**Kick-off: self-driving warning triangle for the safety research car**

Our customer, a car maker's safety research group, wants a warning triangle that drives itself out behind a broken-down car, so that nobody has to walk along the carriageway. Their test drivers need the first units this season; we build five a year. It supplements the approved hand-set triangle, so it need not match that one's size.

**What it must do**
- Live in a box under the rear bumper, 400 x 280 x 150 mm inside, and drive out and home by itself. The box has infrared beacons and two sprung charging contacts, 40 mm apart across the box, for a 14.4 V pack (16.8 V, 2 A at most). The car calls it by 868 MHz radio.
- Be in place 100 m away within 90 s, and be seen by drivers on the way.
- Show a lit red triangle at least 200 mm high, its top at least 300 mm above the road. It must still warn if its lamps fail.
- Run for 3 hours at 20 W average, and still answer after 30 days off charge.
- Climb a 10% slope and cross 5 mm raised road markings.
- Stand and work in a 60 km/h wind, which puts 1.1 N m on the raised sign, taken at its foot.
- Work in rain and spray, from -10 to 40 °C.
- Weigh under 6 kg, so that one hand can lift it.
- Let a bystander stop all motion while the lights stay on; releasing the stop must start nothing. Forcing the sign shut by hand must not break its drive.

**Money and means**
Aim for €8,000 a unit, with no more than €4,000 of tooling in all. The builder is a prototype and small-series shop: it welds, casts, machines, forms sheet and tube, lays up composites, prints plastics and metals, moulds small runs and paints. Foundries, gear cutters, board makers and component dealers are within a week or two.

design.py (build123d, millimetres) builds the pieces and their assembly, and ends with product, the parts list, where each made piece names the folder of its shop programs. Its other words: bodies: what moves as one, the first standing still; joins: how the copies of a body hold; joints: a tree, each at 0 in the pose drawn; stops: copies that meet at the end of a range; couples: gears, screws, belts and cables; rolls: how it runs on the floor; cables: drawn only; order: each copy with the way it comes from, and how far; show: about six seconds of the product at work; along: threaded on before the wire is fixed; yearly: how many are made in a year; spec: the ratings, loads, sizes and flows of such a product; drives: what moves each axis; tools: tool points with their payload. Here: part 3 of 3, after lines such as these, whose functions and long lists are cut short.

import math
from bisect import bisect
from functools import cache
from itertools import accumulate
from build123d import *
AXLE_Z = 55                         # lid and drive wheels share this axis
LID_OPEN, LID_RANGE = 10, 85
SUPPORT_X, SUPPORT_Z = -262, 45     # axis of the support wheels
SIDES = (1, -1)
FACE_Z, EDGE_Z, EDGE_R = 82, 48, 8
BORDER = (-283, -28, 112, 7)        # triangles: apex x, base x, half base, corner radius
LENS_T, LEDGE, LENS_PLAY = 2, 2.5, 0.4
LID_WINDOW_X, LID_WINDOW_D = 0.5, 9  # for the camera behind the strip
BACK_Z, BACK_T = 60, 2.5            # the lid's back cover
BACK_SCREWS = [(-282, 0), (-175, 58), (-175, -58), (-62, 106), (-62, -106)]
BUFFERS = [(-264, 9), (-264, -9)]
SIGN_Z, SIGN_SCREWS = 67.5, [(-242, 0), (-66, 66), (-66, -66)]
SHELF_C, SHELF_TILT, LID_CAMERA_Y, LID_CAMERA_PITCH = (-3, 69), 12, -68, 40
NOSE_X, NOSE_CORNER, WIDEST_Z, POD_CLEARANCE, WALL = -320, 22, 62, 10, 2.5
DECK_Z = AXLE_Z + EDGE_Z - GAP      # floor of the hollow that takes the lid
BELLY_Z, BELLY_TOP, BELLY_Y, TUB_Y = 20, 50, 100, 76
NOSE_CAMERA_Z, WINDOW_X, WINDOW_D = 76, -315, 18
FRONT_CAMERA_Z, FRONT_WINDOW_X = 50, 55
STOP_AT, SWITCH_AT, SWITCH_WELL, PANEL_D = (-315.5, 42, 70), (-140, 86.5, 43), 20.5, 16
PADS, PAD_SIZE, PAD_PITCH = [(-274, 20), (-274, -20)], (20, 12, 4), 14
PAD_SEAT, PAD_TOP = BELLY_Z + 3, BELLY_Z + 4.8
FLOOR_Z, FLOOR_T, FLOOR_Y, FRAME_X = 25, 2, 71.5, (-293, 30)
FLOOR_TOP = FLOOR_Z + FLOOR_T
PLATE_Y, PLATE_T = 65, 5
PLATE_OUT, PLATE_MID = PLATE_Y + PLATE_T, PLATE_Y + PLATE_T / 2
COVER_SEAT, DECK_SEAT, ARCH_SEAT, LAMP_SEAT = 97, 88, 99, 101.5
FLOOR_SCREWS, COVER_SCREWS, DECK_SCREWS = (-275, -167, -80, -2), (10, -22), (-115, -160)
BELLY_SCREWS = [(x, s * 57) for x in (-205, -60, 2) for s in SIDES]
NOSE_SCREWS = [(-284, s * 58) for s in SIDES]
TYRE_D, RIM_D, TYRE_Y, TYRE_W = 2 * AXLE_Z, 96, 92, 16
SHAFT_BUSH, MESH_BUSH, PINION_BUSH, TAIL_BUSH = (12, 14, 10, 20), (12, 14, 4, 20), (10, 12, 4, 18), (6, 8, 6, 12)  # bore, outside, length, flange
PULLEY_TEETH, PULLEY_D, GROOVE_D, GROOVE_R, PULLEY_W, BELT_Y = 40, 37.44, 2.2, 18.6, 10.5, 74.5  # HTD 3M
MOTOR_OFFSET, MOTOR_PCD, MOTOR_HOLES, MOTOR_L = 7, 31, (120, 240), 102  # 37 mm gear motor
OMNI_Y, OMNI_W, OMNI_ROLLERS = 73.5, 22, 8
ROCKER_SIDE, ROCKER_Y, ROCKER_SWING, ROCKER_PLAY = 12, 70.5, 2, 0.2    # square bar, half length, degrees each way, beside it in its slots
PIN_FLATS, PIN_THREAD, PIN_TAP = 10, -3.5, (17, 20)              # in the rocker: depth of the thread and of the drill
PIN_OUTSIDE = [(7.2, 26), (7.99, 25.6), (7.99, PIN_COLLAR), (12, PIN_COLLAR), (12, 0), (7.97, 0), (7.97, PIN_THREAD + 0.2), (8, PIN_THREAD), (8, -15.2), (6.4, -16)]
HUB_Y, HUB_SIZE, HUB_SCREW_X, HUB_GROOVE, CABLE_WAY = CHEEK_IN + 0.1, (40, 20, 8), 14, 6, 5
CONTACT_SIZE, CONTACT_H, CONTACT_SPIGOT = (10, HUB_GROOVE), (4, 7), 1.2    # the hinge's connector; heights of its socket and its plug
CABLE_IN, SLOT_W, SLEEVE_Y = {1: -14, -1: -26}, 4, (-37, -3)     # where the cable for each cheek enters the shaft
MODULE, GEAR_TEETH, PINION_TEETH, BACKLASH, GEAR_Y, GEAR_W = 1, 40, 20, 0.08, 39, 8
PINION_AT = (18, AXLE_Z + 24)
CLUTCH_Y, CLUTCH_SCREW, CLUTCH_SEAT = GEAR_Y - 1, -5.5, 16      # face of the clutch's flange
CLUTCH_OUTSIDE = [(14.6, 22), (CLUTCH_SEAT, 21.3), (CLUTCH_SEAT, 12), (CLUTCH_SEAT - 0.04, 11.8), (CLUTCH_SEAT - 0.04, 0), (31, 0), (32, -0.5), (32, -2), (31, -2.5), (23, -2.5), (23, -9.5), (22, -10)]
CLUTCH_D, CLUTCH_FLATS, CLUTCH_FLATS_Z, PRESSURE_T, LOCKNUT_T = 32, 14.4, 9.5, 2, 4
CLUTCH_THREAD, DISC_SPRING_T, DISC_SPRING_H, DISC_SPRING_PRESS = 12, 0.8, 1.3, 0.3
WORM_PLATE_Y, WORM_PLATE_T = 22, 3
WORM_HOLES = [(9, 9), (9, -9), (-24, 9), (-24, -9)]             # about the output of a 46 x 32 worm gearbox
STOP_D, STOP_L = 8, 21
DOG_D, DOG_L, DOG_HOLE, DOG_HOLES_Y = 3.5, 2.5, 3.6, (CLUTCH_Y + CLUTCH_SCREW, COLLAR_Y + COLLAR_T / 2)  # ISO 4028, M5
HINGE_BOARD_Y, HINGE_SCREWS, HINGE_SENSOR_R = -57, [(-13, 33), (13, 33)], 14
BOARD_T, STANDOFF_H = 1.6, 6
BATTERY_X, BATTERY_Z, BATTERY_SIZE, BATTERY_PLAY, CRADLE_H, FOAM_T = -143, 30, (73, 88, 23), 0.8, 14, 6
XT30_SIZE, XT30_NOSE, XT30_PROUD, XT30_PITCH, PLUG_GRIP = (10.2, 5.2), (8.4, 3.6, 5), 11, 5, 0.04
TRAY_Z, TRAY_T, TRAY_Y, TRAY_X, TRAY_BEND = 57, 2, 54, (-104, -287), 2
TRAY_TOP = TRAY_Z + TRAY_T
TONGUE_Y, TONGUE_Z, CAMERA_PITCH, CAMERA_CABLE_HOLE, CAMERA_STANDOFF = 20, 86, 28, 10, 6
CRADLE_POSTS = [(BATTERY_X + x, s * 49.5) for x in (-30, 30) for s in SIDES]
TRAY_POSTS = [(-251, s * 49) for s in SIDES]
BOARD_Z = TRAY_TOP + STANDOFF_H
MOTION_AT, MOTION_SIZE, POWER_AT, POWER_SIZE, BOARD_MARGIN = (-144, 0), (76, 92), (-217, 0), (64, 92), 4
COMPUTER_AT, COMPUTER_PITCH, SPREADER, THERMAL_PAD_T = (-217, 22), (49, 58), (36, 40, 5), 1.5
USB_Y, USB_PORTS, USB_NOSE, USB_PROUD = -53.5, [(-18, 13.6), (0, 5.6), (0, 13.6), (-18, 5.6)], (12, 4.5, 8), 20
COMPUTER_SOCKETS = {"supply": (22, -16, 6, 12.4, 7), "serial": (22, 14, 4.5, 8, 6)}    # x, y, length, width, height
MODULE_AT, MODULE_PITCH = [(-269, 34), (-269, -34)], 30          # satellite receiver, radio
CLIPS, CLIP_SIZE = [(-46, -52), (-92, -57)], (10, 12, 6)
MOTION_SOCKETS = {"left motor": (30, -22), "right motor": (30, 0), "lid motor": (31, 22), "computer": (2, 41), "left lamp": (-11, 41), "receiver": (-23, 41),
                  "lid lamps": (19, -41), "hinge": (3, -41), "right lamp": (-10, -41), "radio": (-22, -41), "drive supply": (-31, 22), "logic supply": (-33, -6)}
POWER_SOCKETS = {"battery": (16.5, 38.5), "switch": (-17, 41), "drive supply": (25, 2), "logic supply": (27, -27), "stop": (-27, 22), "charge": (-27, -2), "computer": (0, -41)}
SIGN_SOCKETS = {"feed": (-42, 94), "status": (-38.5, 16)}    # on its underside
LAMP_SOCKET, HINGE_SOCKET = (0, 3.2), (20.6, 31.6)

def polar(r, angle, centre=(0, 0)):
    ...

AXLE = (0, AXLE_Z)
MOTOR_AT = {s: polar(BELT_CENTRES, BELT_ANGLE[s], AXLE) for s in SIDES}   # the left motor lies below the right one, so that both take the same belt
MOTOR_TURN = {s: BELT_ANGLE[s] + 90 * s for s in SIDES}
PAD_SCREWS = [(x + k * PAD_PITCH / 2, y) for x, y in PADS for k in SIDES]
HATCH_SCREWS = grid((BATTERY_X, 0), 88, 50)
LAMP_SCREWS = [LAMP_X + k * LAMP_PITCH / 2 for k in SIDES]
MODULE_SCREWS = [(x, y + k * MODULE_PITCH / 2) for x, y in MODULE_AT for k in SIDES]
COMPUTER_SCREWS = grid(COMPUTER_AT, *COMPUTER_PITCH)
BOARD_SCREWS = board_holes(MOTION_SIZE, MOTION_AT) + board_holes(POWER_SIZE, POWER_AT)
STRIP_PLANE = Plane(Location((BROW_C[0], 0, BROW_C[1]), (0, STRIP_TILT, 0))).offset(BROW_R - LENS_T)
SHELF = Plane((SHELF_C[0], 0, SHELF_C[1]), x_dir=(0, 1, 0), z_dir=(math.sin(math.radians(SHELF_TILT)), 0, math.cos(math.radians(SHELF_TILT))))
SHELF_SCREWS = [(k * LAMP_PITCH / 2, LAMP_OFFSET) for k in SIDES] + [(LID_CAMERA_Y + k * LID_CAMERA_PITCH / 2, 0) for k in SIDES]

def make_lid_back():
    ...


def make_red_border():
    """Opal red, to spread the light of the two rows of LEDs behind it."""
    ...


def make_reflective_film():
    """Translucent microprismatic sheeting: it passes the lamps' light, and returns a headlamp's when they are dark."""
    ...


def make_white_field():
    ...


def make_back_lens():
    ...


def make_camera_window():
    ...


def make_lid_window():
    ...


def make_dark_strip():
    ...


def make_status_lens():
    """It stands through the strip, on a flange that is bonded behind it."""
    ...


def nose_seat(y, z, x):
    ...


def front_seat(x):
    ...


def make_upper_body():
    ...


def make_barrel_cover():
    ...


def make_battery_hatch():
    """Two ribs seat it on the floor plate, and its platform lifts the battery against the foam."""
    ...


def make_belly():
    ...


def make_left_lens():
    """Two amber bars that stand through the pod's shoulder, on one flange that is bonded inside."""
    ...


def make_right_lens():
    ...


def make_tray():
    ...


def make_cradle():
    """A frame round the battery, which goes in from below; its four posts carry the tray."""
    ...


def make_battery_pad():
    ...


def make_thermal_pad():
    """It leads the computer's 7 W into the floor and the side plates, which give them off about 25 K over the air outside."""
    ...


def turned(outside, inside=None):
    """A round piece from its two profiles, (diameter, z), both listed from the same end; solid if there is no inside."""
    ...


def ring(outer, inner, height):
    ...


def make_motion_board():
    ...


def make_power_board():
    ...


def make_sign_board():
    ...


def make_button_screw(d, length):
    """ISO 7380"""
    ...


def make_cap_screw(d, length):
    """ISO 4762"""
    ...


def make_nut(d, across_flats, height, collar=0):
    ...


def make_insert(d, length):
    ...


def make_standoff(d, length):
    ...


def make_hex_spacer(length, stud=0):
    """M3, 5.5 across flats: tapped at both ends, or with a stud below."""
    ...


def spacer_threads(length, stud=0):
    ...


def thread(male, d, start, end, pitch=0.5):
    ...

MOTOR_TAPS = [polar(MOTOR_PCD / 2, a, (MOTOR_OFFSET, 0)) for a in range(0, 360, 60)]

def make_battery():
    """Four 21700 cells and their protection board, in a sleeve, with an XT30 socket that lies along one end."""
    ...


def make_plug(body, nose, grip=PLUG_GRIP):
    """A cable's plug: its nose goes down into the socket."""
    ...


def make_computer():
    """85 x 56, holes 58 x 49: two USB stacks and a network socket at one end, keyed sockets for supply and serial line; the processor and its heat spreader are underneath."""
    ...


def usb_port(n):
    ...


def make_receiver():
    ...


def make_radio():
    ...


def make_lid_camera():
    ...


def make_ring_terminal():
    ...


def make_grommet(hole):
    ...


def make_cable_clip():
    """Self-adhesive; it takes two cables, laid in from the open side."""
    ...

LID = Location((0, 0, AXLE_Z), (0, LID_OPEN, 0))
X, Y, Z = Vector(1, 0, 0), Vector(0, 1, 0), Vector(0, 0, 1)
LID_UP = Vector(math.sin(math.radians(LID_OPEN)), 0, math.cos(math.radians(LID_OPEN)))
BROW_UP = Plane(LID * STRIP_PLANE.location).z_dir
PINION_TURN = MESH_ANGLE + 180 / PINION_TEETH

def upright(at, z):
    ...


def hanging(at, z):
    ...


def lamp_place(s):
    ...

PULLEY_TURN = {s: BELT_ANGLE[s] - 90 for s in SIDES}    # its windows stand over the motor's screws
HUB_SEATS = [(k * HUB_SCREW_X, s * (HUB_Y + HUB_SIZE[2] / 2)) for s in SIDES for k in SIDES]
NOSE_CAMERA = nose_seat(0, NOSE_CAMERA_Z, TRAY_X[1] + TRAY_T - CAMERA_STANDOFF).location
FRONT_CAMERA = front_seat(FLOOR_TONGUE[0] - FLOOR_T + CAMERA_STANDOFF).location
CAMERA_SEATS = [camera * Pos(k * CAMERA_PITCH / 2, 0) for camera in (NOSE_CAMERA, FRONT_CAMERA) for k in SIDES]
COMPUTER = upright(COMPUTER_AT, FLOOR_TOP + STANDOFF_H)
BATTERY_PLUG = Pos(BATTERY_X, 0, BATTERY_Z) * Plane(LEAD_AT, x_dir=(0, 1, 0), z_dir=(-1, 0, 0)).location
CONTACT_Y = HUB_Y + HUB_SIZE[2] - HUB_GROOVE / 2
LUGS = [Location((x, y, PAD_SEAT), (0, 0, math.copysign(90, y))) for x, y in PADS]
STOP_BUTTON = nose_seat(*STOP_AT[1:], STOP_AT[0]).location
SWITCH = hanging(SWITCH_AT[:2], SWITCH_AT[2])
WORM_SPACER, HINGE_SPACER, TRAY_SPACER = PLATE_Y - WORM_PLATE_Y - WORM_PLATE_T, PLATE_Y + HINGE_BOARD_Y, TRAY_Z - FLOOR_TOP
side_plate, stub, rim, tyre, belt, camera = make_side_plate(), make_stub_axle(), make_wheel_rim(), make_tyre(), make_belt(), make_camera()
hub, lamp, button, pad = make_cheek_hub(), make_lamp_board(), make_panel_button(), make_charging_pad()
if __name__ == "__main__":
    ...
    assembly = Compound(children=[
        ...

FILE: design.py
        *[LID * hanging(at, -HUB_SIZE[1] / 2) * make_cap_screw(3, 25) for at in HUB_SEATS],  # Hub screw
        LID * Pos(0, 0, FACE_Z - LENS_T) * make_red_border(),  # Red border-1
        LID * Pos(0, 0, FACE_Z) * make_reflective_film(),  # Reflective film-1
        LID * Pos(0, 0, FACE_Z - LENS_T) * make_white_field(),  # White field-1
        LID * make_dark_strip(),  # Dark strip-1
        LID * make_status_lens(),  # Status lens-1
        LID * STRIP_PLANE.location * Pos(LID_WINDOW_X, LID_CAMERA_Y) * make_lid_window(),  # Lid window-1
        LID * make_lid_back(),  # Lid back-1
        LID * Pos(0, 0, BACK_Z + BACK_T) * make_back_lens(),  # Back lens-1
        *[LID * hanging(at, BACK_Z + BACK_T) * make_insert(2.5, 4) for at in BACK_SCREWS],  # Back insert
        *[LID * hanging(at, BACK_Z) * make_button_screw(2.5, 6) for at in BACK_SCREWS],  # Back screw
        *[LID * upright(at, DECK_Z - AXLE_Z + 3) * turned([(10, 0), (8.4, -3)]) for at in BUFFERS],  # Buffer
        LID * Pos(0, 0, SIGN_Z) * make_sign_board(),  # Sign board-1
        *[LID * upright(at, SIGN_Z) * make_insert(2.5, 4) for at in SIGN_SCREWS],  # Sign insert
        *[LID * upright(at, SIGN_Z + BOARD_T) * make_button_screw(2.5, 5) for at in SIGN_SCREWS],  # Sign screw
        *[place * lamp for place in (lamp_place(1), lamp_place(-1), LID * SHELF.location)],  # Lamp board
        LID * SHELF.location * Pos(LID_CAMERA_Y, 0) * make_lid_camera(),  # Lid camera-1
        *[LID * SHELF.location * Pos(*at) * make_insert(2, 3) for at in SHELF_SCREWS],  # Shelf insert
        *[LID * SHELF.location * upright(at, BOARD_T) * make_cap_screw(2, 4) for at in SHELF_SCREWS],  # Shelf screw
        *[upright((x, s * PLATE_MID), LAMP_SEAT + BOARD_T) * make_cap_screw(2, 10) for s in SIDES for x in LAMP_SCREWS],  # Lamp screw

        Pos(BATTERY_X, 0, FLOOR_TOP) * make_cradle(),  # Cradle-1
        *[place * make_insert(3, 6) for place in [hanging(at, FLOOR_TOP) for at in CRADLE_POSTS] + [upright(at, TRAY_Z) for at in CRADLE_POSTS]],  # Cradle insert
        *[upright(at, FLOOR_TOP) * make_hex_spacer(TRAY_SPACER) for at in TRAY_POSTS],  # Tray spacer
        *[hanging(at, FLOOR_Z) * make_button_screw(3, 8) for at in CRADLE_POSTS + TRAY_POSTS],  # Post screw
        Pos(BATTERY_X, 0, BATTERY_Z) * make_battery(),  # Battery-1
        BATTERY_PLUG * make_plug((*XT30_SIZE, XT30_PROUD), XT30_NOSE),  # Battery plug-1
        Pos(BATTERY_X, 0, TRAY_Z - FOAM_T) * make_battery_pad(),  # Battery pad-1
        *[upright(at, FLOOR_TOP) * make_cable_clip() for at in CLIPS],  # Cable clip
        *[upright(at, FLOOR_Z) * make_standoff(2.5, FLOOR_T + STANDOFF_H) for at in COMPUTER_SCREWS],  # Computer standoff
        upright(COMPUTER_AT, FLOOR_TOP) * make_thermal_pad(),  # Thermal pad-1
        COMPUTER * make_computer(),  # Computer-1
        *[COMPUTER * usb_port(n) * make_plug((15, 7.4, USB_PROUD), USB_NOSE) for n in range(3)],  # USB plug
        *[upright(at, FLOOR_TOP + STANDOFF_H + BOARD_T) * make_button_screw(2.5, 6) for at in COMPUTER_SCREWS],  # Computer screw
        Pos(0, 0, TRAY_Z) * make_tray(),  # Tray-1
        *[place * Pos(0, 0, -CAMERA_STANDOFF) * make_grommet(CAMERA_CABLE_HOLE) for place in (NOSE_CAMERA, FRONT_CAMERA)],  # Camera grommet
        *[upright(at, TRAY_TOP) * make_button_screw(3, 8) for at in CRADLE_POSTS + TRAY_POSTS],  # Tray screw
        *[upright(at, TRAY_Z) * make_standoff(3, TRAY_T + STANDOFF_H) for at in BOARD_SCREWS],  # Board standoff
        upright(MOTION_AT, BOARD_Z) * make_motion_board(),  # Motion board-1
        upright(POWER_AT, BOARD_Z) * make_power_board(),  # Power board-1
        *[upright(at, BOARD_Z + BOARD_T) * make_button_screw(3, 6) for at in BOARD_SCREWS],  # Board screw
        *[upright(at, TRAY_Z) * make_standoff(2.5, TRAY_T + STANDOFF_H) for at in MODULE_SCREWS],  # Module standoff
        upright(MODULE_AT[0], BOARD_Z) * make_receiver(),  # Satellite receiver-1
        upright(MODULE_AT[1], BOARD_Z) * make_radio(),  # Radio-1
        *[upright(at, BOARD_Z + BOARD_T) * make_button_screw(2.5, 6) for at in MODULE_SCREWS],  # Module screw

        *[place * Pos(0, 0, -CAMERA_STANDOFF) * make_standoff(2.5, CAMERA_STANDOFF) for place in CAMERA_SEATS],  # Camera standoff
        NOSE_CAMERA * camera,  # Nose camera-1
        FRONT_CAMERA * camera,  # Front camera-1
        *[place * Pos(0, 0, BOARD_T) * make_button_screw(2.5, 6) for place in CAMERA_SEATS],  # Camera screw

        Location() * make_upper_body(),  # Upper body-1
        Location() * make_left_lens(),  # Left amber lens-1
        Location() * make_right_lens(),  # Right amber lens-1
        nose_seat(0, NOSE_CAMERA_Z, WINDOW_X + LENS_T).location * make_camera_window(),  # Camera window-1
        STOP_BUTTON * button,  # Stop button-1
        *[place * Pos(0, 0, -WALL - 3) * make_nut(PANEL_D, 19, 3) for place in (STOP_BUTTON, SWITCH)],  # Panel nut
        *[hanging(at, FLOOR_TOP) * make_insert(3, 6) for at in NOSE_SCREWS],  # Nose insert
        *[upright((x, s * PLATE_MID), DECK_SEAT + 3) * make_button_screw(2.5, 8) for x in DECK_SCREWS for s in SIDES],  # Deck screw
        Location() * make_barrel_cover(),  # Barrel cover-1
        *[upright((x, s * PLATE_MID), COVER_SEAT + 3) * make_button_screw(2.5, 8) for x in COVER_SCREWS for s in SIDES],  # Cover screw
        Location() * make_belly(),  # Belly-1
        SWITCH * button,  # Main switch-1
        front_seat(FRONT_WINDOW_X - LENS_T).location * make_camera_window(),  # Front window-1
        *[upright(at, PAD_SEAT - PAD_SIZE[2]) * pad for at in PADS],  # Charging pad
        *[upright(at, PAD_TOP) * make_button_screw(2.5, 5) for at in PAD_SCREWS],  # Pad screw
        *[place * make_ring_terminal() for place in LUGS],  # Ring terminal
        *[upright(at, PAD_SEAT + 0.6) * ring(7, 3.2, 0.5) for at in PADS],  # Terminal washer
        *[upright(at, PAD_SEAT + 1.1) * make_button_screw(3, 5) for at in PADS],  # Terminal screw
        *[hanging(at, BELLY_Z + WALL) * make_button_screw(3, 6) for at in BELLY_SCREWS],  # Belly screw
        *[hanging(at, BELLY_Z + WALL) * make_button_screw(3, 10) for at in NOSE_SCREWS],  # Nose screw
        Location() * make_battery_hatch(),  # Battery hatch-1
        *[hanging(at, BELLY_Z + WALL) * make_button_screw(3, 6) for at in HATCH_SCREWS],  # Hatch screw
    ])


# ======== The product

def copies(name, *numbers):
    """copies("Pin", 3) is Pin-1 to Pin-3; copies("Pin", 4, 6) is Pin-4 to Pin-6."""
    first, last = numbers if len(numbers) == 2 else (1, numbers[0])
    return [f"{name}-{n}" for n in range(first, last + 1)]


def of_side(name, s, each=1):
    first = 1 if s > 0 else each + 1
    return copies(name, first, first + each - 1)


def made(folder, material, finish, **more):
    return {"folder": folder, "material": material, "finish": finish, **more}


def bought(name, material, finish, grams, **more):
    return {"bought": name, "material": material, "finish": finish, "grams": grams, **more}


def standard(size, *names, **more):
    return {name: {"bought": size, **more} for name in names}


def screws(size, *names):
    """Stainless A2. Those in metal go in with medium thread locker, which isn't listed"""
    return standard(size, *names, finish="stainless steel")


def dog_screw(length):
    return bought(f"dog-point set screw ISO 4028 M5 x {length}", "stainless steel 304", "stainless steel", 0.1 * length, threads=[thread(True, 5, (0, 0, 0), (0, 0, DOG_L - length), 0.8)])


def bush(sizes, grams):
    return bought("flanged polymer bush {} x {} x {}".format(*sizes), "acetal (POM)", "#d8c860 plastic", grams)


def joined(names, other, how):
    return [[name, other, how] for name in names]


def put(names, way=None, travel=40):
    names = [names] if isinstance(names, str) else names
    return {"put": names, "from": tuple(way), "travel": travel} if way else {"put": names}


def group(name, *steps):
    return {"group": name, "steps": list(steps)}


def bearing(name, n, way):
    return put([f"{name} inner ring-{n}", f"{name} outer ring-{n}"], way)


SIDE_NAME = {1: "left", -1: "right"}
ALUMINIUM, SHEET, STAINLESS = "aluminium 6061-T6", "aluminium 5052-H32", "stainless steel 303"
BLACK, WHITE = "#0b0b0f gloss paint", "#f1f1ee gloss paint"
DRIVE_MOTOR = "DC gear motor 37 mm 12 V 22 W 30:1, shaft 6 x 25, with Hall encoder and spring-applied brake"
WORM_MOTOR = "DC worm gear motor 370 12 V 6 W 600:1 10 rpm, self-locking, shaft 6 x 18.5"
PANEL_THREAD = [thread(True, PANEL_D, (0, 0, 0), (0, 0, -8), 1)]

# The shells aren't sealed. Their seams on top and in front are lapped against rain, each wheel runs in a housing of its own, and the belly drains through two holes.
# The boards are lacquered against damp, which isn't listed
pieces = {
    "Lid shell": made("lid_shell", "PA12", WHITE),
    "Lid back": made("lid_back", "PA12", WHITE),
    "Red border": made("red_border", "acrylic", "#e0102e plastic"),
    "Reflective film": made("reflective_film", "acrylic", "#e0102e plastic"),
    "White field": made("white_field", "acrylic", "#ffffff plastic"),
    "Dark strip": made("dark_strip", "acrylic", "#1c1a18 plastic"),
    "Status lens": made("status_lens", "resin", "#ffb640 plastic"),
    "Back lens": made("back_lens", "acrylic", "#e0102e plastic"),
    "Upper body": made("upper_body", "PA12", BLACK),
    "Barrel cover": made("barrel_cover", "PA12", BLACK),
    "Belly": made("belly", "PA12", BLACK),
    "Battery hatch": made("battery_hatch", "PA12", BLACK),
    "Left amber lens": made("left_lens", "resin", "#ffa050 plastic"),
    "Right amber lens": made("right_lens", "resin", "#ffa050 plastic"),
    "Camera window": made("camera_window", "acrylic", "clear"),
    "Front window": made("camera_window", "acrylic", "#1c1a18 plastic"),
    "Lid window": made("lid_window", "acrylic", "#1c1a18 plastic"),
    "Floor plate": made("floor_plate", SHEET, "aluminium"),
    "Side plate": made("side_plate", ALUMINIUM, "aluminium"),
    "Tray": made("tray", SHEET, "aluminium"),
    "Cradle": made("cradle", "PA12", "dark grey plastic"),
    "Battery pad": made("battery_pad", "foam", "black foam"),
    "Thermal pad": made("thermal_pad", "silicone", "grey rubber"),
    "Charging pad": made("charging_pad", "brass C260", "gold"),
    "Stub axle": made("stub_axle", STAINLESS, "stainless steel"),
    "Wheel rim": made("wheel_rim", ALUMINIUM, "aluminium"),
    "Tyre": made("tyre", "rubber NR", "black rubber"),
    "Wheel pulley": made("wheel_pulley", ALUMINIUM, "aluminium"),
    "Motor pulley": made("motor_pulley", ALUMINIUM, "aluminium"),
    "Rocker": made("rocker", ALUMINIUM, "aluminium", threads=[thread(False, 8, (0, s * ROCKER_Y, 0), (0, s * (ROCKER_Y - PIN_TAP[0]), 0), 1.25) for s in SIDES]),
    "Rocker beam": made("rocker_beam", ALUMINIUM, "aluminium"),
    "Slot shield": made("slot_shield", "stainless steel 304", "stainless steel"),
    "Left wheel arch": made("left_arch", "PA12", "black plastic"),
    "Right wheel arch": made("right_arch", "PA12", "black plastic"),
    "Support pin": made("support_pin", STAINLESS, "stainless steel", threads=[thread(True, 8, (0, 0, PIN_THREAD), (0, 0, PIN_OUTSIDE[-1][1]), 1.25)]),
    "Cross shaft": made("cross_shaft", "alloy steel 42CrMo4", "nickel"),
    "Cheek hub": made("cheek_hub", ALUMINIUM, "aluminium"),
    "Clutch hub": made("clutch_hub", STAINLESS, "stainless steel", threads=[thread(True, CLUTCH_SEAT, (0, 0, CLUTCH_THREAD), (0, 0, CLUTCH_OUTSIDE[0][1]), 1)]),
    "Pressure plate": made("pressure_plate", "stainless steel 304", "stainless steel"),
    "Lid gear": made("lid_gear", "steel C45", "zinc steel"),
    "Pinion": made("pinion", "steel C45", "zinc steel"),
    "Worm plate": made("worm_plate", SHEET, "aluminium"),
    "Stop collar": made("stop_collar", ALUMINIUM, "aluminium"),
    "Motion board": made("motion_board", "FR4", "green"),
    "Power board": made("power_board", "FR4", "green"),
    "Sign board": made("sign_board", "FR4", "white"),
    "Lamp board": made("lamp_board", "FR4", "white"),
    "Hinge board": made("hinge_board", "FR4", "green"),

    "Drive motor": bought(DRIVE_MOTOR, "steel", "zinc steel", 300, threads=[thread(False, 3, (*at, 0), (*at, -6)) for at in MOTOR_TAPS]),
    "Drive motor shaft": bought(DRIVE_MOTOR, "steel", "steel", 10),
    "Lid motor": bought(WORM_MOTOR, "steel", "zinc steel", 155, threads=[thread(False, 3, (*at, 0), (*at, -6)) for at in WORM_HOLES]),
    "Lid motor shaft": bought(WORM_MOTOR, "steel", "steel", 8),
    "Belt": bought("toothed belt HTD 270-3M-9", "rubber", "black rubber", 6),
    "Omni wheel": bought(f"omni wheel {2 * SUPPORT_Z} x {OMNI_W}, two rows of rubber rollers", "PA6", "#26262a plastic", 75),
    "Shaft bush": bush(SHAFT_BUSH, 1),
    "Mesh bush": bush(MESH_BUSH, 0.5),
    "Pinion bush": bush(PINION_BUSH, 0.4),
    "Tail bush": bush(TAIL_BUSH, 0.3),
    "Wheel circlip": bought("circlip DIN 471 20 x 1.2", "spring steel", "blackened steel", 1.3, flexible=True),
    "Friction washer": bought("friction washer 32 x 16.2 x 1", "phenolic laminate", "#6b4a2b plastic", 1),
    "Disc spring": bought("disc spring DIN 2093 31.5 x 16.3 x 0.8", "spring steel", "blackened steel", 3.5, flexible=True),
    "Angle magnet": bought("ring magnet 20 x 12 x 3, magnetised across", "steel", "nickel", 4.5),
    "Clutch nut": bought("thin nut M16 x 1, 22 across flats", "stainless steel 304", "stainless steel", 6.5, threads=[thread(False, CLUTCH_SEAT, (0, 0, 0), (0, 0, LOCKNUT_T), 1)]),
    "Clutch screw": dog_screw(8),
    "Collar screw": dog_screw(10),
    "Stop sleeve": bought(f"spacer sleeve {STOP_D} x 4.2 x {STOP_L}", STAINLESS, "stainless steel", 6),
    "Worm spacer": bought(f"hex spacer M3 x {WORM_SPACER} male-female", "steel", "zinc steel", 7, threads=spacer_threads(WORM_SPACER, PLATE_T)),
    "Hinge spacer": bought(f"hex spacer M3 x {HINGE_SPACER} male-female", "aluminium", "aluminium", 0.6, threads=spacer_threads(HINGE_SPACER, PLATE_T)),
    "Tray spacer": bought(f"hex spacer M3 x {TRAY_SPACER} female-female", "aluminium", "aluminium", 2, threads=spacer_threads(TRAY_SPACER)),
    "Battery": bought("lithium-ion battery 4S 14.4 V 5 Ah with XT30 socket, protection board, balancer and a thermistor that stops charging outside 0 to 45 C", "PVC", "#2a62c8 plastic", 305),
    "Battery plug": bought("cable plug XT30", "PA6", "#e8c020 plastic", 1.5),
    "Computer": bought("single-board vision computer 85 x 56, 5 V 7 W, with heat spreader and keyed sockets", "FR4", "#1c6b3a plastic", 62),
    "USB plug": bought("short cable plug USB-A", "PVC", "black plastic", 3),
    "Hinge socket": bought("spring-pin connector, 4 ways, 2 A, half with the contacts", "PA6", "black plastic", 0.5),
    "Hinge plug": bought("spring-pin connector, 4 ways, 2 A, half with the pins", "PA6", "black plastic", 0.8),
    "Satellite receiver": bought("GNSS receiver module with patch antenna 3.3 V 0.2 W", "FR4", "#c9b48a plastic", 14),
    "Radio": bought("radio module 868 MHz with chip antenna 3.3 V 0.3 W", "FR4", "#1f4f9c plastic", 5),
    "Nose camera": bought("USB camera module with M12 wide-angle lens, no infrared filter, 5 V 1 W", "FR4", "black plastic", 12),
    "Front camera": bought("USB camera module with M12 wide-angle lens, 5 V 1 W", "FR4", "black plastic", 12),
    "Lid camera": bought("USB camera module 48 x 9, wide angle, 5 V 0.7 W", "FR4", "black plastic", 3),
    "Stop button": bought("sealed latching stop button 16 mm, normally closed, 24 V 3 A", "PA6", "#c0281e plastic", 10, threads=PANEL_THREAD),
    "Main switch": bought("sealed latching switch 16 mm, 24 V 3 A", "PA6", "black plastic", 10, threads=PANEL_THREAD),
    "Panel nut": bought("panel nut M16 x 1", "brass", "nickel", 3, threads=[thread(False, PANEL_D, (0, 0, 0), (0, 0, 3), 1)]),
    "Cable clip": bought("self-adhesive cable clip 12 x 10", "PA6", "black plastic", 0.5),
    "Cable sleeve": bought(f"silicone hose 11 x 1.5, {SLEEVE_Y[1] - SLEEVE_Y[0]} long", "silicone", "grey rubber", 2.3),
    "Camera grommet": bought(f"cable grommet for a hole of {CAMERA_CABLE_HOLE}", "rubber", "black rubber", 0.5),
    "Ring terminal": bought("ring terminal M3", "copper", "tin", 0.5),
    **standard("BEARING 6804", "Wheel bearing inner ring", "Wheel bearing outer ring"),
    **standard("BEARING 608", "Support bearing inner ring", "Support bearing outer ring"),
    **standard("ORING 12x1.2", "Shaft seal"),
    **standard("FOOT 10x3", "Buffer"),
    **standard("MAGNET 4x4", "End magnet"),
    **standard("DIN6799 6", "Pin clip"),
    **standard("ISO2338 6x20", "Rocker pivot"),
    **standard("DIN137 M3", "Terminal washer"),
    **standard("CLINCH M3", "Clinch nut"),
    **standard("STANDOFF M3x8", "Board standoff"),
    **standard("STANDOFF M2.5x8", "Computer standoff", "Module standoff"),
    **standard("STANDOFF M2.5x6", "Camera standoff"),
    **standard("INSERT M3x6", "Hub insert", "Cradle insert", "Nose insert"),
    **standard("INSERT M2.5x4", "Back insert", "Sign insert"),
    **standard("INSERT M2x3", "Shelf insert"),
    **screws("ISO7380 M3x5", "Terminal screw"),
    **screws("ISO7380 M3x6", "Hinge board screw", "Board screw", "Belly screw", "Hatch screw"),
    **screws("ISO7380 M3x8", "Stub screw", "Worm plate screw", "Lid motor screw", "Post screw", "Tray screw"),
    **screws("ISO7380 M3x10", "Motor screw", "Nose screw"),
    **screws("ISO7380 M3x12", "Beam screw"),
    **screws("ISO7380 M2.5x5", "Sign screw", "Pad screw"),
    **screws("ISO7380 M2.5x6", "Back screw", "Computer screw", "Module screw", "Camera screw"),
    **screws("ISO7380 M2.5x8", "Floor screw", "Deck screw", "Cover screw"),
    **screws("ISO4762 M4x25", "Stop screw"),
    **screws("ISO4762 M3x18", "Pulley screw"),
    **screws("ISO4762 M3x25", "Hub screw"),
    **screws("ISO4762 M2x4", "Shelf screw"),
    **screws("ISO4762 M2x10", "Lamp screw"),
    **screws("ISO4026 M3x4", "Hub set screw"),
    **screws("ISO4026 M3x5", "Pulley set screw"),
    **screws("ISO4026 M4x5", "Pinion set screw"),
}

bodies = {
    "body": ["Floor plate-1"],
    # Gear and friction washers turn with the lid only until the clutch slips
    "lid": [f"{name}-1" for name in ("Lid shell", "Lid back", "Red border", "Reflective film", "White field", "Dark strip", "Status lens", "Lid window", "Back lens", "Sign board", "Lid camera",
                                     "Cross shaft", "Clutch hub", "Lid gear", "Pressure plate", "Disc spring", "Stop collar", "End magnet", "Angle magnet", "Cable sleeve")]
    + ["Lamp board-3"] + [c for name, n in (("Clutch screw", 2), ("Clutch nut", 2), ("Collar screw", 2), ("Friction washer", 2), ("Cheek hub", 2), ("Hub set screw", 2), ("Hub insert", 4),
                                            ("Hub screw", 4), ("Back insert", 5), ("Back screw", 5), ("Buffer", 2), ("Sign insert", 3), ("Sign screw", 3), ("Shelf insert", 4),
                                            ("Shelf screw", 4), ("Hinge socket", 2), ("Hinge plug", 2)) for c in copies(name, n)],
    "lid pinion": ["Lid motor shaft-1", "Pinion-1", "Pinion set screw-1"],
    "rocker": ["Rocker-1", *copies("Slot shield", 2), *copies("Support pin", 2), *copies("Support bearing inner ring", 4), *copies("Pin clip", 2)],
}
joints = [{"name": "lid", "type": "hinge", "on": "body", "moves": "lid", "at": (0, 0, AXLE_Z), "axis": (0, 1, 0), "range": (-LID_OPEN, LID_RANGE - LID_OPEN)},
          {"name": "lid pinion", "type": "hinge", "on": "body", "moves": "lid pinion", "at": (PINION_AT[0], GEAR_Y, PINION_AT[1]), "axis": (0, 1, 0)},
          {"name": "rocker", "type": "hinge", "on": "body", "moves": "rocker", "at": (SUPPORT_X, 0, SUPPORT_Z), "axis": (1, 0, 0), "range": (-ROCKER_SWING, ROCKER_SWING), "holds_by": "load"}]
couples = [{"follows": "lid pinion", "drive": "lid", "ratio": -GEAR_TEETH / PINION_TEETH, "between": ["Pinion-1", "Lid gear-1"]}]
# Lid: 1.35 N m at 10 rpm from the worm gearbox, through 2:1; the peak is the bridge's limit of 0.8 A, and the clutch slips at 5 N m.
drives = [{"joint": "lid", "by": ["Lid motor-1", "Lid motor shaft-1"], "rated": 2.5, "peak": 4, "speed": 30, "brake": True}]
joins = [
    # Lenses and windows are bonded with clear silicone, magnets and friction washers with epoxy; film, buffers, clips and pads are self-adhesive
    *joined(["Red border-1", "White field-1", "Dark strip-1"], "Lid shell-1", "glue"), *joined(["Status lens-1", "Lid window-1"], "Dark strip-1", "glue"),
    *joined(["Back lens-1", *copies("Buffer", 2)], "Lid back-1", "glue"),
    *joined(["Left amber lens-1", "Right amber lens-1", "Camera window-1"], "Upper body-1", "glue"),
    ["Reflective film-1", "Red border-1", "glue"], ["Front window-1", "Belly-1", "glue"], ["Thermal pad-1", "Floor plate-1", "glue"],
    *joined(copies("Hinge plug", 2), "Lid shell-1", "glue"), *[[f"Hinge socket-{n}", f"Cheek hub-{n}", "glue"] for n in (1, 2)],
    *joined(["Mesh bush-1", "Pinion bush-1"], "Worm plate-1", "press"), ["Tail bush-1", "Side plate-1", "press"], ["Rocker pivot-1", "Rocker beam-1", "press"],
    *joined(copies("USB plug", 3), "Computer-1", "press"), ["Battery plug-1", "Battery-1", "press"],  # held by their sprung contacts
    *joined(copies("Friction washer", 2), "Lid gear-1", "glue"),
    *joined(copies("Cable clip", 2), "Floor plate-1", "glue"),
    ["Battery pad-1", "Tray-1", "glue"], ["End magnet-1", "Stop collar-1", "glue"], ["Angle magnet-1", "Stop collar-1", "glue"],
    ["Cable sleeve-1", "Cross shaft-1", "press"],  # stretched on
    # The inserts are knurled and melted in; nuts and standoffs clinch themselves into the sheet
    *joined(copies("Hub insert", 4) + copies("Back insert", 5), "Lid shell-1", "press"),
    *joined(copies("Sign insert", 3) + copies("Shelf insert", 4), "Lid back-1", "press"),
    *joined(copies("Cradle insert", 8), "Cradle-1", "press"), *joined(copies("Nose insert", 2), "Upper body-1", "press"),
    *joined(copies("Clinch nut", 10) + copies("Computer standoff", 4) + copies("Camera standoff", 3, 4), "Floor plate-1", "press"),
    *joined(copies("Board standoff", 8) + copies("Module standoff", 4) + copies("Camera standoff", 2), "Tray-1", "press"),
]
for n, (s, side) in enumerate(SIDE_NAME.items(), 1):
    bodies[f"{side} wheel"] = [f"Wheel rim-{n}", f"Tyre-{n}", f"Wheel pulley-{n}", *of_side("Pulley screw", s, 3), *of_side("Wheel bearing outer ring", s, 2)]
    bodies[f"{side} motor pulley"] = [f"Drive motor shaft-{n}", f"Motor pulley-{n}", f"Pulley set screw-{n}"]
    bodies[f"{side} support wheel"] = [f"Omni wheel-{n}", *of_side("Support bearing outer ring", s, 2)]
    for name, on, (x, z), y in (("wheel", "body", AXLE, TYRE_Y + TYRE_W / 2), ("motor pulley", "body", MOTOR_AT[s], BELT_Y), ("support wheel", "rocker", (SUPPORT_X, SUPPORT_Z), OMNI_Y + OMNI_W / 2)):
        joints.append({"name": f"{side} {name}", "type": "hinge", "on": on, "moves": f"{side} {name}", "at": (x, s * y, z), "axis": (0, 1, 0)})
    couples.append({"follows": f"{side} motor pulley", "drive": f"{side} wheel", "between": [f"Motor pulley-{n}", f"Wheel pulley-{n}"], "belt": f"Belt-{n}"})
    # Wheels: 260 rpm through a 1:1 belt is 1.5 m/s; the peak is the bridge's limit of 3.6 A, and the brake holds 1.5 N m at the wheel.
    drives.append({"joint": f"{side} wheel", "by": [f"Drive motor-{n}", f"Drive motor shaft-{n}"], "rated": 0.5, "peak": 1.2, "speed": 1560, "brake": True})
    joins += [[f"Tyre-{n}", f"Wheel rim-{n}", "overmould"], [f"Shaft bush-{n}", f"Stub axle-{n}", "press"],
              *joined(of_side("Wheel bearing outer ring", s, 2), f"Wheel rim-{n}", "press"), *joined(of_side("Support bearing outer ring", s, 2), f"Omni wheel-{n}", "press")]


def toward(angle):
    """A direction in the side view."""
    return X * polar(1, angle)[0] + Z * polar(1, angle)[1]


def side_frame(s):
    n, out = (1 if s > 0 else 2), Y * s
    extras = [put(["Tail bush-1", *copies("Worm spacer", 3)], -out)] if s > 0 else [
        put(["Stop sleeve-1", *copies("Hinge spacer", 2)], -out), put("Hinge board-1", -out), put(["Stop screw-1", *copies("Hinge board screw", 2)], -out)]
    return group(f"{SIDE_NAME[s]} frame", put(f"Side plate-{n}"), put(f"Stub axle-{n}", -out, 60), put(of_side("Stub screw", s, 4), -out),
                 put(f"Shaft seal-{n}", out), put(f"Shaft bush-{n}", out), *extras,
                 put([f"Drive motor-{n}", f"Drive motor shaft-{n}"], -out), put(of_side("Motor screw", s, 2), out),
                 put(f"Motor pulley-{n}", out), put(f"Pulley set screw-{n}", toward(PULLEY_TURN[s])))


def wheels(s):
    """The tyre is pressed and vulcanised onto the primed rim. The belt goes on slack and in plain view; then the motor is slid back to tension it, and its screws are tightened"""
    n, out, side = (1 if s > 0 else 2), Y * s, SIDE_NAME[s]
    return [group(f"{side} wheel", put(f"Wheel rim-{n}"), {"put": [f"Tyre-{n}"], "in_place": "poured"}, bearing("Wheel bearing", 2 * n, -out), bearing("Wheel bearing", 2 * n - 1, -out),
                  put(f"Wheel pulley-{n}", -out), put(of_side("Pulley screw", s, 3), out)),
            put(f"Belt-{n}", out), put(f"@{side} wheel", out, 60), put(f"Wheel circlip-{n}", out), put(f"Slot shield-{n}", out), put(f"Support pin-{n}", out),
            group(f"{side} support", put(f"Omni wheel-{n}"), bearing("Support bearing", 2 * n - 1, -out), bearing("Support bearing", 2 * n, out)),
            put(f"@{side} support", out), put(f"Pin clip-{n}", Z, 15),
            put(f"{side.capitalize()} wheel arch-1", Z, 80), put(f"Lamp board-{n}", Z), put(of_side("Lamp screw", s, 2), Z)]


def camera_steps(name, n, way):
    return [put(copies("Camera standoff", 2 * n - 1, 2 * n), -way, 12), put(f"Camera grommet-{n}", -way, 12), put(f"{name} camera-1", way), put(copies("Camera screw", 2 * n - 1, 2 * n), way)]


order = [
    side_frame(1), put("@left frame"),
    group("clutch", put("Clutch hub-1"), put("Friction washer-1", Y), put("Lid gear-1", Y), put("Friction washer-2", Y), put("Pressure plate-1", Y), put("Disc spring-1", Y),
          put("Clutch nut-1", Y), put("Clutch nut-2", Y)),
    group("shaft", put("Cross shaft-1"), put("@clutch", Y, 110), put("Clutch screw-1", LID_UP), put("Clutch screw-2", -LID_UP)), put("@shaft", -Y, 120),
    group("worm plate", put("Worm plate-1"), put(["Mesh bush-1", "Pinion bush-1"], Y)),
    group("lid drive", put(["Lid motor-1", "Lid motor shaft-1"]), put("@worm plate", Y), put(copies("Lid motor screw", 4), Y), put("Pinion-1", Y), put("Pinion set screw-1", toward(PINION_TURN))),
    put("@lid drive", -Y, 200), put(copies("Worm plate screw", 3), -Y), put("Cable sleeve-1", -Y, 130),
    group("collar", put("Stop collar-1"), put("End magnet-1", -Y), put("Angle magnet-1", -Y)), put("@collar", -Y, 90), put("Collar screw-1", LID_UP), put("Collar screw-2", -LID_UP),
    group("rocker", put("Rocker beam-1"), put("Rocker pivot-1", X), put("Rocker-1", X)), put("@rocker", -Y), put(of_side("Beam screw", 1, 2), Y),
    side_frame(-1), put("@right frame", -Y, 170), put(of_side("Beam screw", -1, 2), -Y),
    group("floor", put("Floor plate-1"), put(copies("Clinch nut", 10), Z), put(copies("Computer standoff", 4), -Z), *camera_steps("Front", 2, X),
          group("cradle", put("Cradle-1"), put(copies("Cradle insert", 4), -Z), put(copies("Cradle insert", 5, 8), Z)),
          put(["@cradle", "Thermal pad-1", *copies("Tray spacer", 2), *copies("Cable clip", 2)], Z), put(copies("Post screw", 6), -Z),
          put("Computer-1", Z), put(copies("Computer screw", 4), Z), put(copies("USB plug", 3), -Y, 12)),
    put("@floor", -Z, 60), put(copies("Floor screw", 8), -Z),
    group("tray", put("Tray-1"), put(copies("Board standoff", 8) + copies("Module standoff", 4), -Z), put("Battery pad-1", -Z), *camera_steps("Nose", 1, -X)),
    put("@tray", Z, 60), put(copies("Tray screw", 6), Z), put(["Motion board-1", "Power board-1", "Satellite receiver-1", "Radio-1"], Z, 50),
    put(copies("Board screw", 8) + copies("Module screw", 4), Z),
    *wheels(1), *wheels(-1),
    put("Cheek hub-1", Y), put("Cheek hub-2", -Y), put(copies("Hub set screw", 2), -LID_UP), put(copies("Hinge socket", 2), LID_UP),
    # The belly goes on while the top is open, so that the leads of its switch and pads are plugged in from above.
    group("belly", put("Belly-1"), put("Front window-1", X), put(["Main switch-1", *copies("Charging pad", 2)], -Z), put(["Panel nut-2", *copies("Pad screw", 4), *copies("Ring terminal", 2)], Z),
          put(copies("Terminal washer", 2), Z), put(copies("Terminal screw", 2), Z)),
    put("@belly", -Z, 90), put(copies("Belly screw", 6), -Z),
    group("upper", put("Upper body-1"), put(["Left amber lens-1", "Right amber lens-1", *copies("Nose insert", 2)], -Z, 120), put(["Camera window-1", "Stop button-1"], -X),
          put("Panel nut-1", X, 22)),
    put("@upper", Z, 130), put(copies("Deck screw", 4), Z), put(copies("Nose screw", 2), -Z), put("Barrel cover-1", Z, 110), put(copies("Cover screw", 4), Z),
    group("lid back", put("Lid back-1"), put(["Back lens-1", *copies("Sign insert", 3)], LID_UP), put(copies("Buffer", 2), -LID_UP), put("Sign board-1", LID_UP), put(copies("Sign screw", 3), LID_UP),
          *[put(names, Plane(LID * SHELF.location).z_dir) for names in (copies("Shelf insert", 4), ["Lamp board-3", "Lid camera-1"], copies("Shelf screw", 4))]),
    # The lid is wired and shut on the bench; its plugs meet the hubs' sockets as it goes on.
    group("lid", put("Lid shell-1"), put(copies("Hub insert", 4) + copies("Back insert", 5) + copies("Hinge plug", 2), -LID_UP, 80),
          put("Red border-1", LID_UP), put("White field-1", LID_UP), put("Reflective film-1", LID_UP),
          group("strip", put("Dark strip-1"), put(["Status lens-1", "Lid window-1"], -BROW_UP)), put("@strip", BROW_UP),
          put("@lid back", -LID_UP, 130), put(copies("Back screw", 5), -LID_UP)),
    put("@lid", LID_UP, 130), put(copies("Hub screw", 4), -LID_UP),
    group("battery", put("Battery-1"), put("Battery plug-1", -X, 12)), put("@battery", -Z, 60), put("Battery hatch-1", -Z), put(copies("Hatch screw", 4), -Z),
]


# ======== Cables

BEND = 3.3    # radius, in diameters
SOCKET_H = {"left motor": 10, "right motor": 10, "drive supply": 11, "lid motor": 7, "logic supply": 6, "stop": 6, "battery": XT30_SIZE[1] / 2}    # over the board
SIDE_SOCKET = (2.6, 1.5)    # the mouth of a socket that lies flat: from its middle, and over the board


def bent(d, corners):
    """Points and directions along a line with its corners bent round."""
    corners = [Vector(c) for c in corners]
    ways = [(b - a).normalized() for a, b in zip(corners, corners[1:])]
    marks = [(corners[0], ways[0])]
    for corner, a, b in zip(corners[1:], ways, ways[1:]):
        half = math.radians(a.get_angle(b)) / 2
        reach, bulge = BEND * d * math.tan(half), BEND * d * (1 / math.cos(half) - 1)
        marks += [(corner - a * reach, a), *[(corner + (b - a).normalized() * bulge, (a + b).normalized())] * (half > 0.5), (corner + b * reach, b)]
    marks.append((corners[-1], ways[-1]))
    return [mark for mark, after in zip(marks, marks[1:]) if (after[0] - mark[0]).length > 1.5 or mark is marks[0]] + marks[-1:]


def cable(d, colour, on_body=(), on_lid=()):
    """Corners on the body, then in the lid as it lies shut; the stretch between the two hangs free."""
    through = [["body", tuple(at), tuple(way)] for at, way in bent(d, on_body)] if on_body else []
    if on_lid:
        through += [["lid", tuple(at), tuple(way)] for at, way in bent(d, [(LID * Pos(*c)).position for c in on_lid])]
    return {"d": d, "finish": f"{colour} rubber", "through": through}


def leaving(at, way, length):
    return [Vector(at), Vector(at) + way * length]


def arriving(at, way, length):
    return leaving(at, way, length)[::-1]


def socket(board_at, offset, height):
    return (board_at[0] + offset[0], board_at[1] + offset[1], BOARD_Z + BOARD_T + height)


def motion(name, aside=0):
    return Vector(socket(MOTION_AT, MOTION_SOCKETS[name], SOCKET_H.get(name, 6))) + Y * aside


def power(name, aside=0):
    return Vector(socket(POWER_AT, POWER_SOCKETS[name], SOCKET_H.get(name, 7))) + Y * aside


def header(name):
    x, y, _, _, height = COMPUTER_SOCKETS[name]
    return (COMPUTER * Pos(x, y, BOARD_T + height)).position


def battery_lead(pole):
    return (BATTERY_PLUG * Pos(pole * XT30_PITCH / 2, 0, XT30_PROUD)).position


def usb(n):
    return (COMPUTER * usb_port(n) * Pos(0, 0, USB_PROUD)).position


def behind(camera):
    return (camera * Pos(0, 0, -1)).position


def motor_tail(s, aside):
    x, z = polar(MOTOR_OFFSET, MOTOR_TURN[s], MOTOR_AT[s])
    return (x, s * (PLATE_Y - MOTOR_L), z + aside)


def lamp_mouth(place):
    return (place * Pos(LAMP_SOCKET[0], LAMP_SOCKET[1] + SIDE_SOCKET[0], BOARD_T + SIDE_SOCKET[1])).position


def sign_mouth(name, way):
    return Vector(*SIGN_SOCKETS[name], SIGN_Z - SIDE_SOCKET[1]) + way * SIDE_SOCKET[0]


def pad_lug(n):
    return (LUGS[n] * Pos(9.5, 0, 1.3)).position


def hinge_plug(s):
    return (0, s * CONTACT_Y, HUB_SIZE[1] / 2 + sum(CONTACT_H))


def through_shaft(s):
    """From the slack loop down into the shaft's slot, along its bore, and up through the hub to its socket on side s.
    It is threaded in from the hub, and the housing at its other end goes on afterwards."""
    return [(11, CABLE_IN[s], 23), (0, CABLE_IN[s], 23), (0, CABLE_IN[s], -1.3), (0, s * CONTACT_Y, -1.3), (0, s * CONTACT_Y, HUB_SIZE[1] / 2 - CONTACT_SPIGOT)]


def clipped(n, aside):
    """Straight through a clip, beside its middle."""
    x, y = CLIPS[n]
    return [(x + k * (CLIP_SIZE[0] / 2 + 4), y + aside, FLOOR_TOP + CLIP_SIZE[2] / 2) for k in (-1, 1)]


def under_shaft(s):
    return arriving((0, CABLE_IN[s], AXLE_Z - 24), -X, 12)


SHELF_BACK = SHELF.y_dir
# Rails: battery 14.4 V (12 to 16.8), 10 A fuse. From the power board: drives 14.4 V, 8.4 A at the peak, through a soft-start MOSFET and a relay in series; behind a 3 A fuse and
# the main switch, logic and lamps 14.4 V, 0.7 A, and behind a further 1.5 A the computer's 5 V, 3 A, which the controller turns off; charging 16.8 V, 2 A in, behind a 3 A fuse and a diode.
# The motion board makes 3.3 V, 0.3 A for itself and the radio, and switches it to encoders, hinge board and receiver. Asleep it draws 5 mA, 40 days off the pads.
# Wheel motors: a DRV8874 each, limited to 3.6 A, on a cord of their own; a second cord carries the brake (0.2 A, one MOSFET, on the drive rail) and the two encoder channels.
# Lid motor: a DRV8871, limited to 0.8 A. Angle sensor and two end switches: the hinge cable, to the controller's inputs.
# Lamps: two MOSFETs, sign and amber; the leads to lid, pods and brakes have a resettable fuse each.
# Stop button: in series with the relay's coil, and read by a latch and the controller. It drops the drive rail onto a resistor, and the brakes close while the lamps stay on;
# letting it out starts nothing. Cameras: USB, to the computer. Computer, receiver and radio: a serial line each to the controller. No fan.
# The leads of battery and stop button lie in a loop, so that pack and upper body come away before they are unplugged.
cables = [
    cable(2.5, "red", [*leaving(battery_lead(1), -X, 7), (-153, 68, 51), (-159, 101, 64), (-197, 101, 68), *arriving(power("battery", 7.5) - X * XT30_PITCH / 2, Y, 8)]),  # battery, plus, 1 mm2
    cable(2.5, "black", [*leaving(battery_lead(-1), -X, 7), (-157, 73, 58), (-163, 96, 69), (-192, 96, 72), *arriving(power("battery", 7.5) + X * XT30_PITCH / 2, Y, 8)]),  # battery, minus
    cable(2.5, "red", [*leaving(power("switch"), Z, 7), (-204, 57, 89), (-179, 70, 92), (-159, 79, 83), *arriving((*SWITCH_AT[:2], SWITCH_AT[2] + 21), Z, 5)]),  # main switch, 2 x 0.5 mm2
    cable(3.8, "red", [*leaving(power("drive supply"), Z, 13), *arriving(motion("drive supply"), Z, 13)]),  # drive supply, 2 x 1 mm2
    cable(3.5, "black", [*leaving(power("logic supply"), Z, 12), *arriving(motion("logic supply"), Z, 12)]),  # logic supply and six signals
    cable(2.5, "yellow", [*leaving(power("stop"), Z, 7), (-256, -24, 93), (-280, -24, 93), (-282, 24, 77), *arriving((STOP_AT[0] + 21, *STOP_AT[1:]), X, 6)]),  # stop button
    cable(2, "red", [*leaving(power("charge", 1.25), Z, 8), (-260, 9, 78), (-283, 22, 70), (-284, 27, 62), (-279, 38, 38), *arriving(pad_lug(0), Y, 6)]),  # charging pad, plus
    cable(2, "black", [*leaving(power("charge", -1.25), Z, 6), (-262, -13, 82), (-278, -23, 75), (-286, -30, 64), (-280, -36, 40), *arriving(pad_lug(1), -Y, 7)]),  # charging pad, minus
    cable(3, "red", [*leaving(power("computer"), Z, 10), (-207, -56, 84), (-198, -59, 51), (-197, -31, 52), *arriving(header("supply"), Z, 10)]),  # computer, 5 V
    cable(2, "grey", [*leaving(motion("computer"), Z, 10), (-158, 54, 74), (-178, 57, 56), *arriving(header("serial"), Z, 5)]),  # computer, serial line
    cable(3, "black", [*leaving(behind(NOSE_CAMERA), X, 10), (-263, -32, 75), (-253, -52, 70), (-243, -62, 57), *arriving(usb(0), -Y, 9)]),  # nose camera
    cable(3, "black", [*leaving(behind(FRONT_CAMERA), -X, 8), (10, 0, 33), (-30, 0, 33), (-62, -38, 34), (-83, -47, 36), (-112, -57, 39), (-194, -62, 46), *arriving(usb(2), -Y, 10)]),  # front camera
    cable(2, "grey", [*leaving(motion("receiver"), Z, 6), (-207, 36, 87), (-246, 34, 83), *arriving(socket(MODULE_AT[0], (9.5, 0), 4), Z, 4)]),  # satellite receiver
    cable(2, "grey", [*leaving(motion("radio"), Z, 6), (-211, -38, 83), *arriving(socket(MODULE_AT[1], (9.5, 0), 4), Z, 6)]),  # radio
    cable(2, "grey", [*leaving(motion("left lamp"), Z, 5), (-196, 48, 90), (-227, 54, 97), *arriving(lamp_mouth(lamp_place(1)), -Y, 6)]),  # left lamp
    cable(2, "grey", [*leaving(motion("right lamp"), Z, 5), (-195, -48, 90), (-232, -55, 98), *arriving(lamp_mouth(lamp_place(-1)), Y, 6)]),  # right lamp
    cable(3.5, "red", [*leaving(motion("left motor", -3), Z, 12), (-101, -36, 88), (-85, -49, 64), *arriving(motor_tail(1, 5), -Y, 11)]),  # left motor, 2 x 0.5 mm2
    cable(3.5, "black", [*leaving(motion("left motor", 3), Z, 12), (-100, -30, 88), (-84, -48, 57), *arriving(motor_tail(1, -5), -Y, 14)]),  # its brake and encoder, 6 x 0.14 mm2
    cable(3.5, "red", [*leaving(motion("right motor", 3), Z, 12), (-100, 29, 88), (-86, 48, 86), *arriving(motor_tail(-1, -5), Y, 13)]),  # right motor, 2 x 0.5 mm2
    cable(3.5, "black", [*leaving(motion("right motor", -3), Z, 9), (-103, 13, 91), (-88, 49, 94), *arriving(motor_tail(-1, 5), Y, 11)]),  # its brake and encoder, 6 x 0.14 mm2
    cable(2.5, "red", [*leaving(motion("lid motor"), Z, 9), (-95, 38, 81), (-60, 43, 78), *arriving((PINION_AT[0] - 59, WORM_PLATE_Y - 0.3, PINION_AT[1] + 3.5), Y, 10)]),  # lid motor
    cable(2.5, "grey", [*leaving(motion("hinge"), Z, 13), (-121, -48, 77), (-83, -53, 61), (-56, -49, 68), (-35, -45, 79), *arriving((-HINGE_SOCKET[0], HINGE_BOARD_Y + BOARD_T + 3, AXLE_Z + HINGE_SOCKET[1]), Y, 10)]),  # hinge board
    cable(3, "black", [*leaving(motion("lid lamps"), Z, 11), (-113, -53, 82), (-89, -55, 42), *clipped(0, 1.7), (-23, -29, 31), *under_shaft(1)], through_shaft(1)),  # lid lamps, to the left hub
    cable(3, "black", [*leaving(usb(1), -Y, 10), (-188, -62, 36), *clipped(1, -2.5), (-65, -56, 35), *clipped(0, -1.7), (-25, -48, 33), *under_shaft(-1)], through_shaft(-1)),  # lid camera, to the right hub
    *[cable(1, colour, on_lid=[Vector(at) + X * 1.4 * k for at in (*leaving(hinge_plug(1), Z, 7), (-34, 116, 65), *arriving(sign_mouth("feed", Y), Y, 4))])
      for k, colour in ((-1, "red"), (0, "black"), (1, "yellow"))],  # left cheek to sign: plus, and the returns of sign and status lamp

    cable(2.5, "black", on_lid=[*leaving(hinge_plug(-1), Z, 18), (-12, -115, 70), *arriving(SHELF.from_local_coords((LID_CAMERA_Y - 11, 2.5, BOARD_T + 1.4)), SHELF_BACK, 9)]),  # right cheek to lid camera
    cable(1, "red", on_lid=[*leaving(sign_mouth("status", X) - Y * 0.7, X, 2), *arriving(lamp_mouth(SHELF.location) - Y * 0.7, SHELF_BACK, 2)]),  # status lamp, plus
    cable(1, "black", on_lid=[*leaving(sign_mouth("status", X) + Y * 0.7, X, 4), *arriving(lamp_mouth(SHELF.location) + Y * 0.7, SHELF_BACK, 2)]),  # status lamp, return
]

product = {
    "name": "Warning triangle robot",
    "yearly": 5,    # a research car's accessory, built by a model shop
    "pieces": pieces, "bodies": bodies, "joins": joins, "joints": joints, "couples": couples, "drives": drives, "order": order, "cables": cables,
    "stops": [{"joint": "lid", "at": -LID_OPEN, "between": ["Buffer-1", "Upper body-1"]}, {"joint": "lid", "at": LID_RANGE - LID_OPEN, "between": ["Stop collar-1", "Stop sleeve-1"]},
              *[{"joint": "rocker", "at": s * ROCKER_SWING, "between": ["Rocker-1", "Side plate-1"]} for s in SIDES]],
    "tools": [{"on": "Lid shell-1", "at": tuple((LID * Pos(BORDER[0], 0, FACE_Z)).position), "payload_kg": 0}],    # the triangle's apex; it carries nothing
    "rolls": {"along": (1, 0, 0), "wheels": [["left wheel", "Tyre-1"], ["right wheel", "Tyre-2"], ["left support wheel", "Omni wheel-1"], ["right support wheel", "Omni wheel-2"]]},
    "show": [{"move": {"lid": -LID_OPEN}, "seconds": 0.5}, {"move": {"roll": 250}, "seconds": 1}, {"light": True, "seconds": 0.3},
             {"move": {"roll": 700, "lid": 60 - LID_OPEN}, "seconds": 2}, {"move": {"lid": LID_RANGE - LID_OPEN}, "seconds": 1}, {"light": True, "seconds": 1.2}],
    "spec": {"grams": 4500, "size": [380, 260, None], "volts": 14.4, "watts": 20, "run_hours": 3, "loads": [{"joint": "lid", "newton_metres": 1.1}]},
}
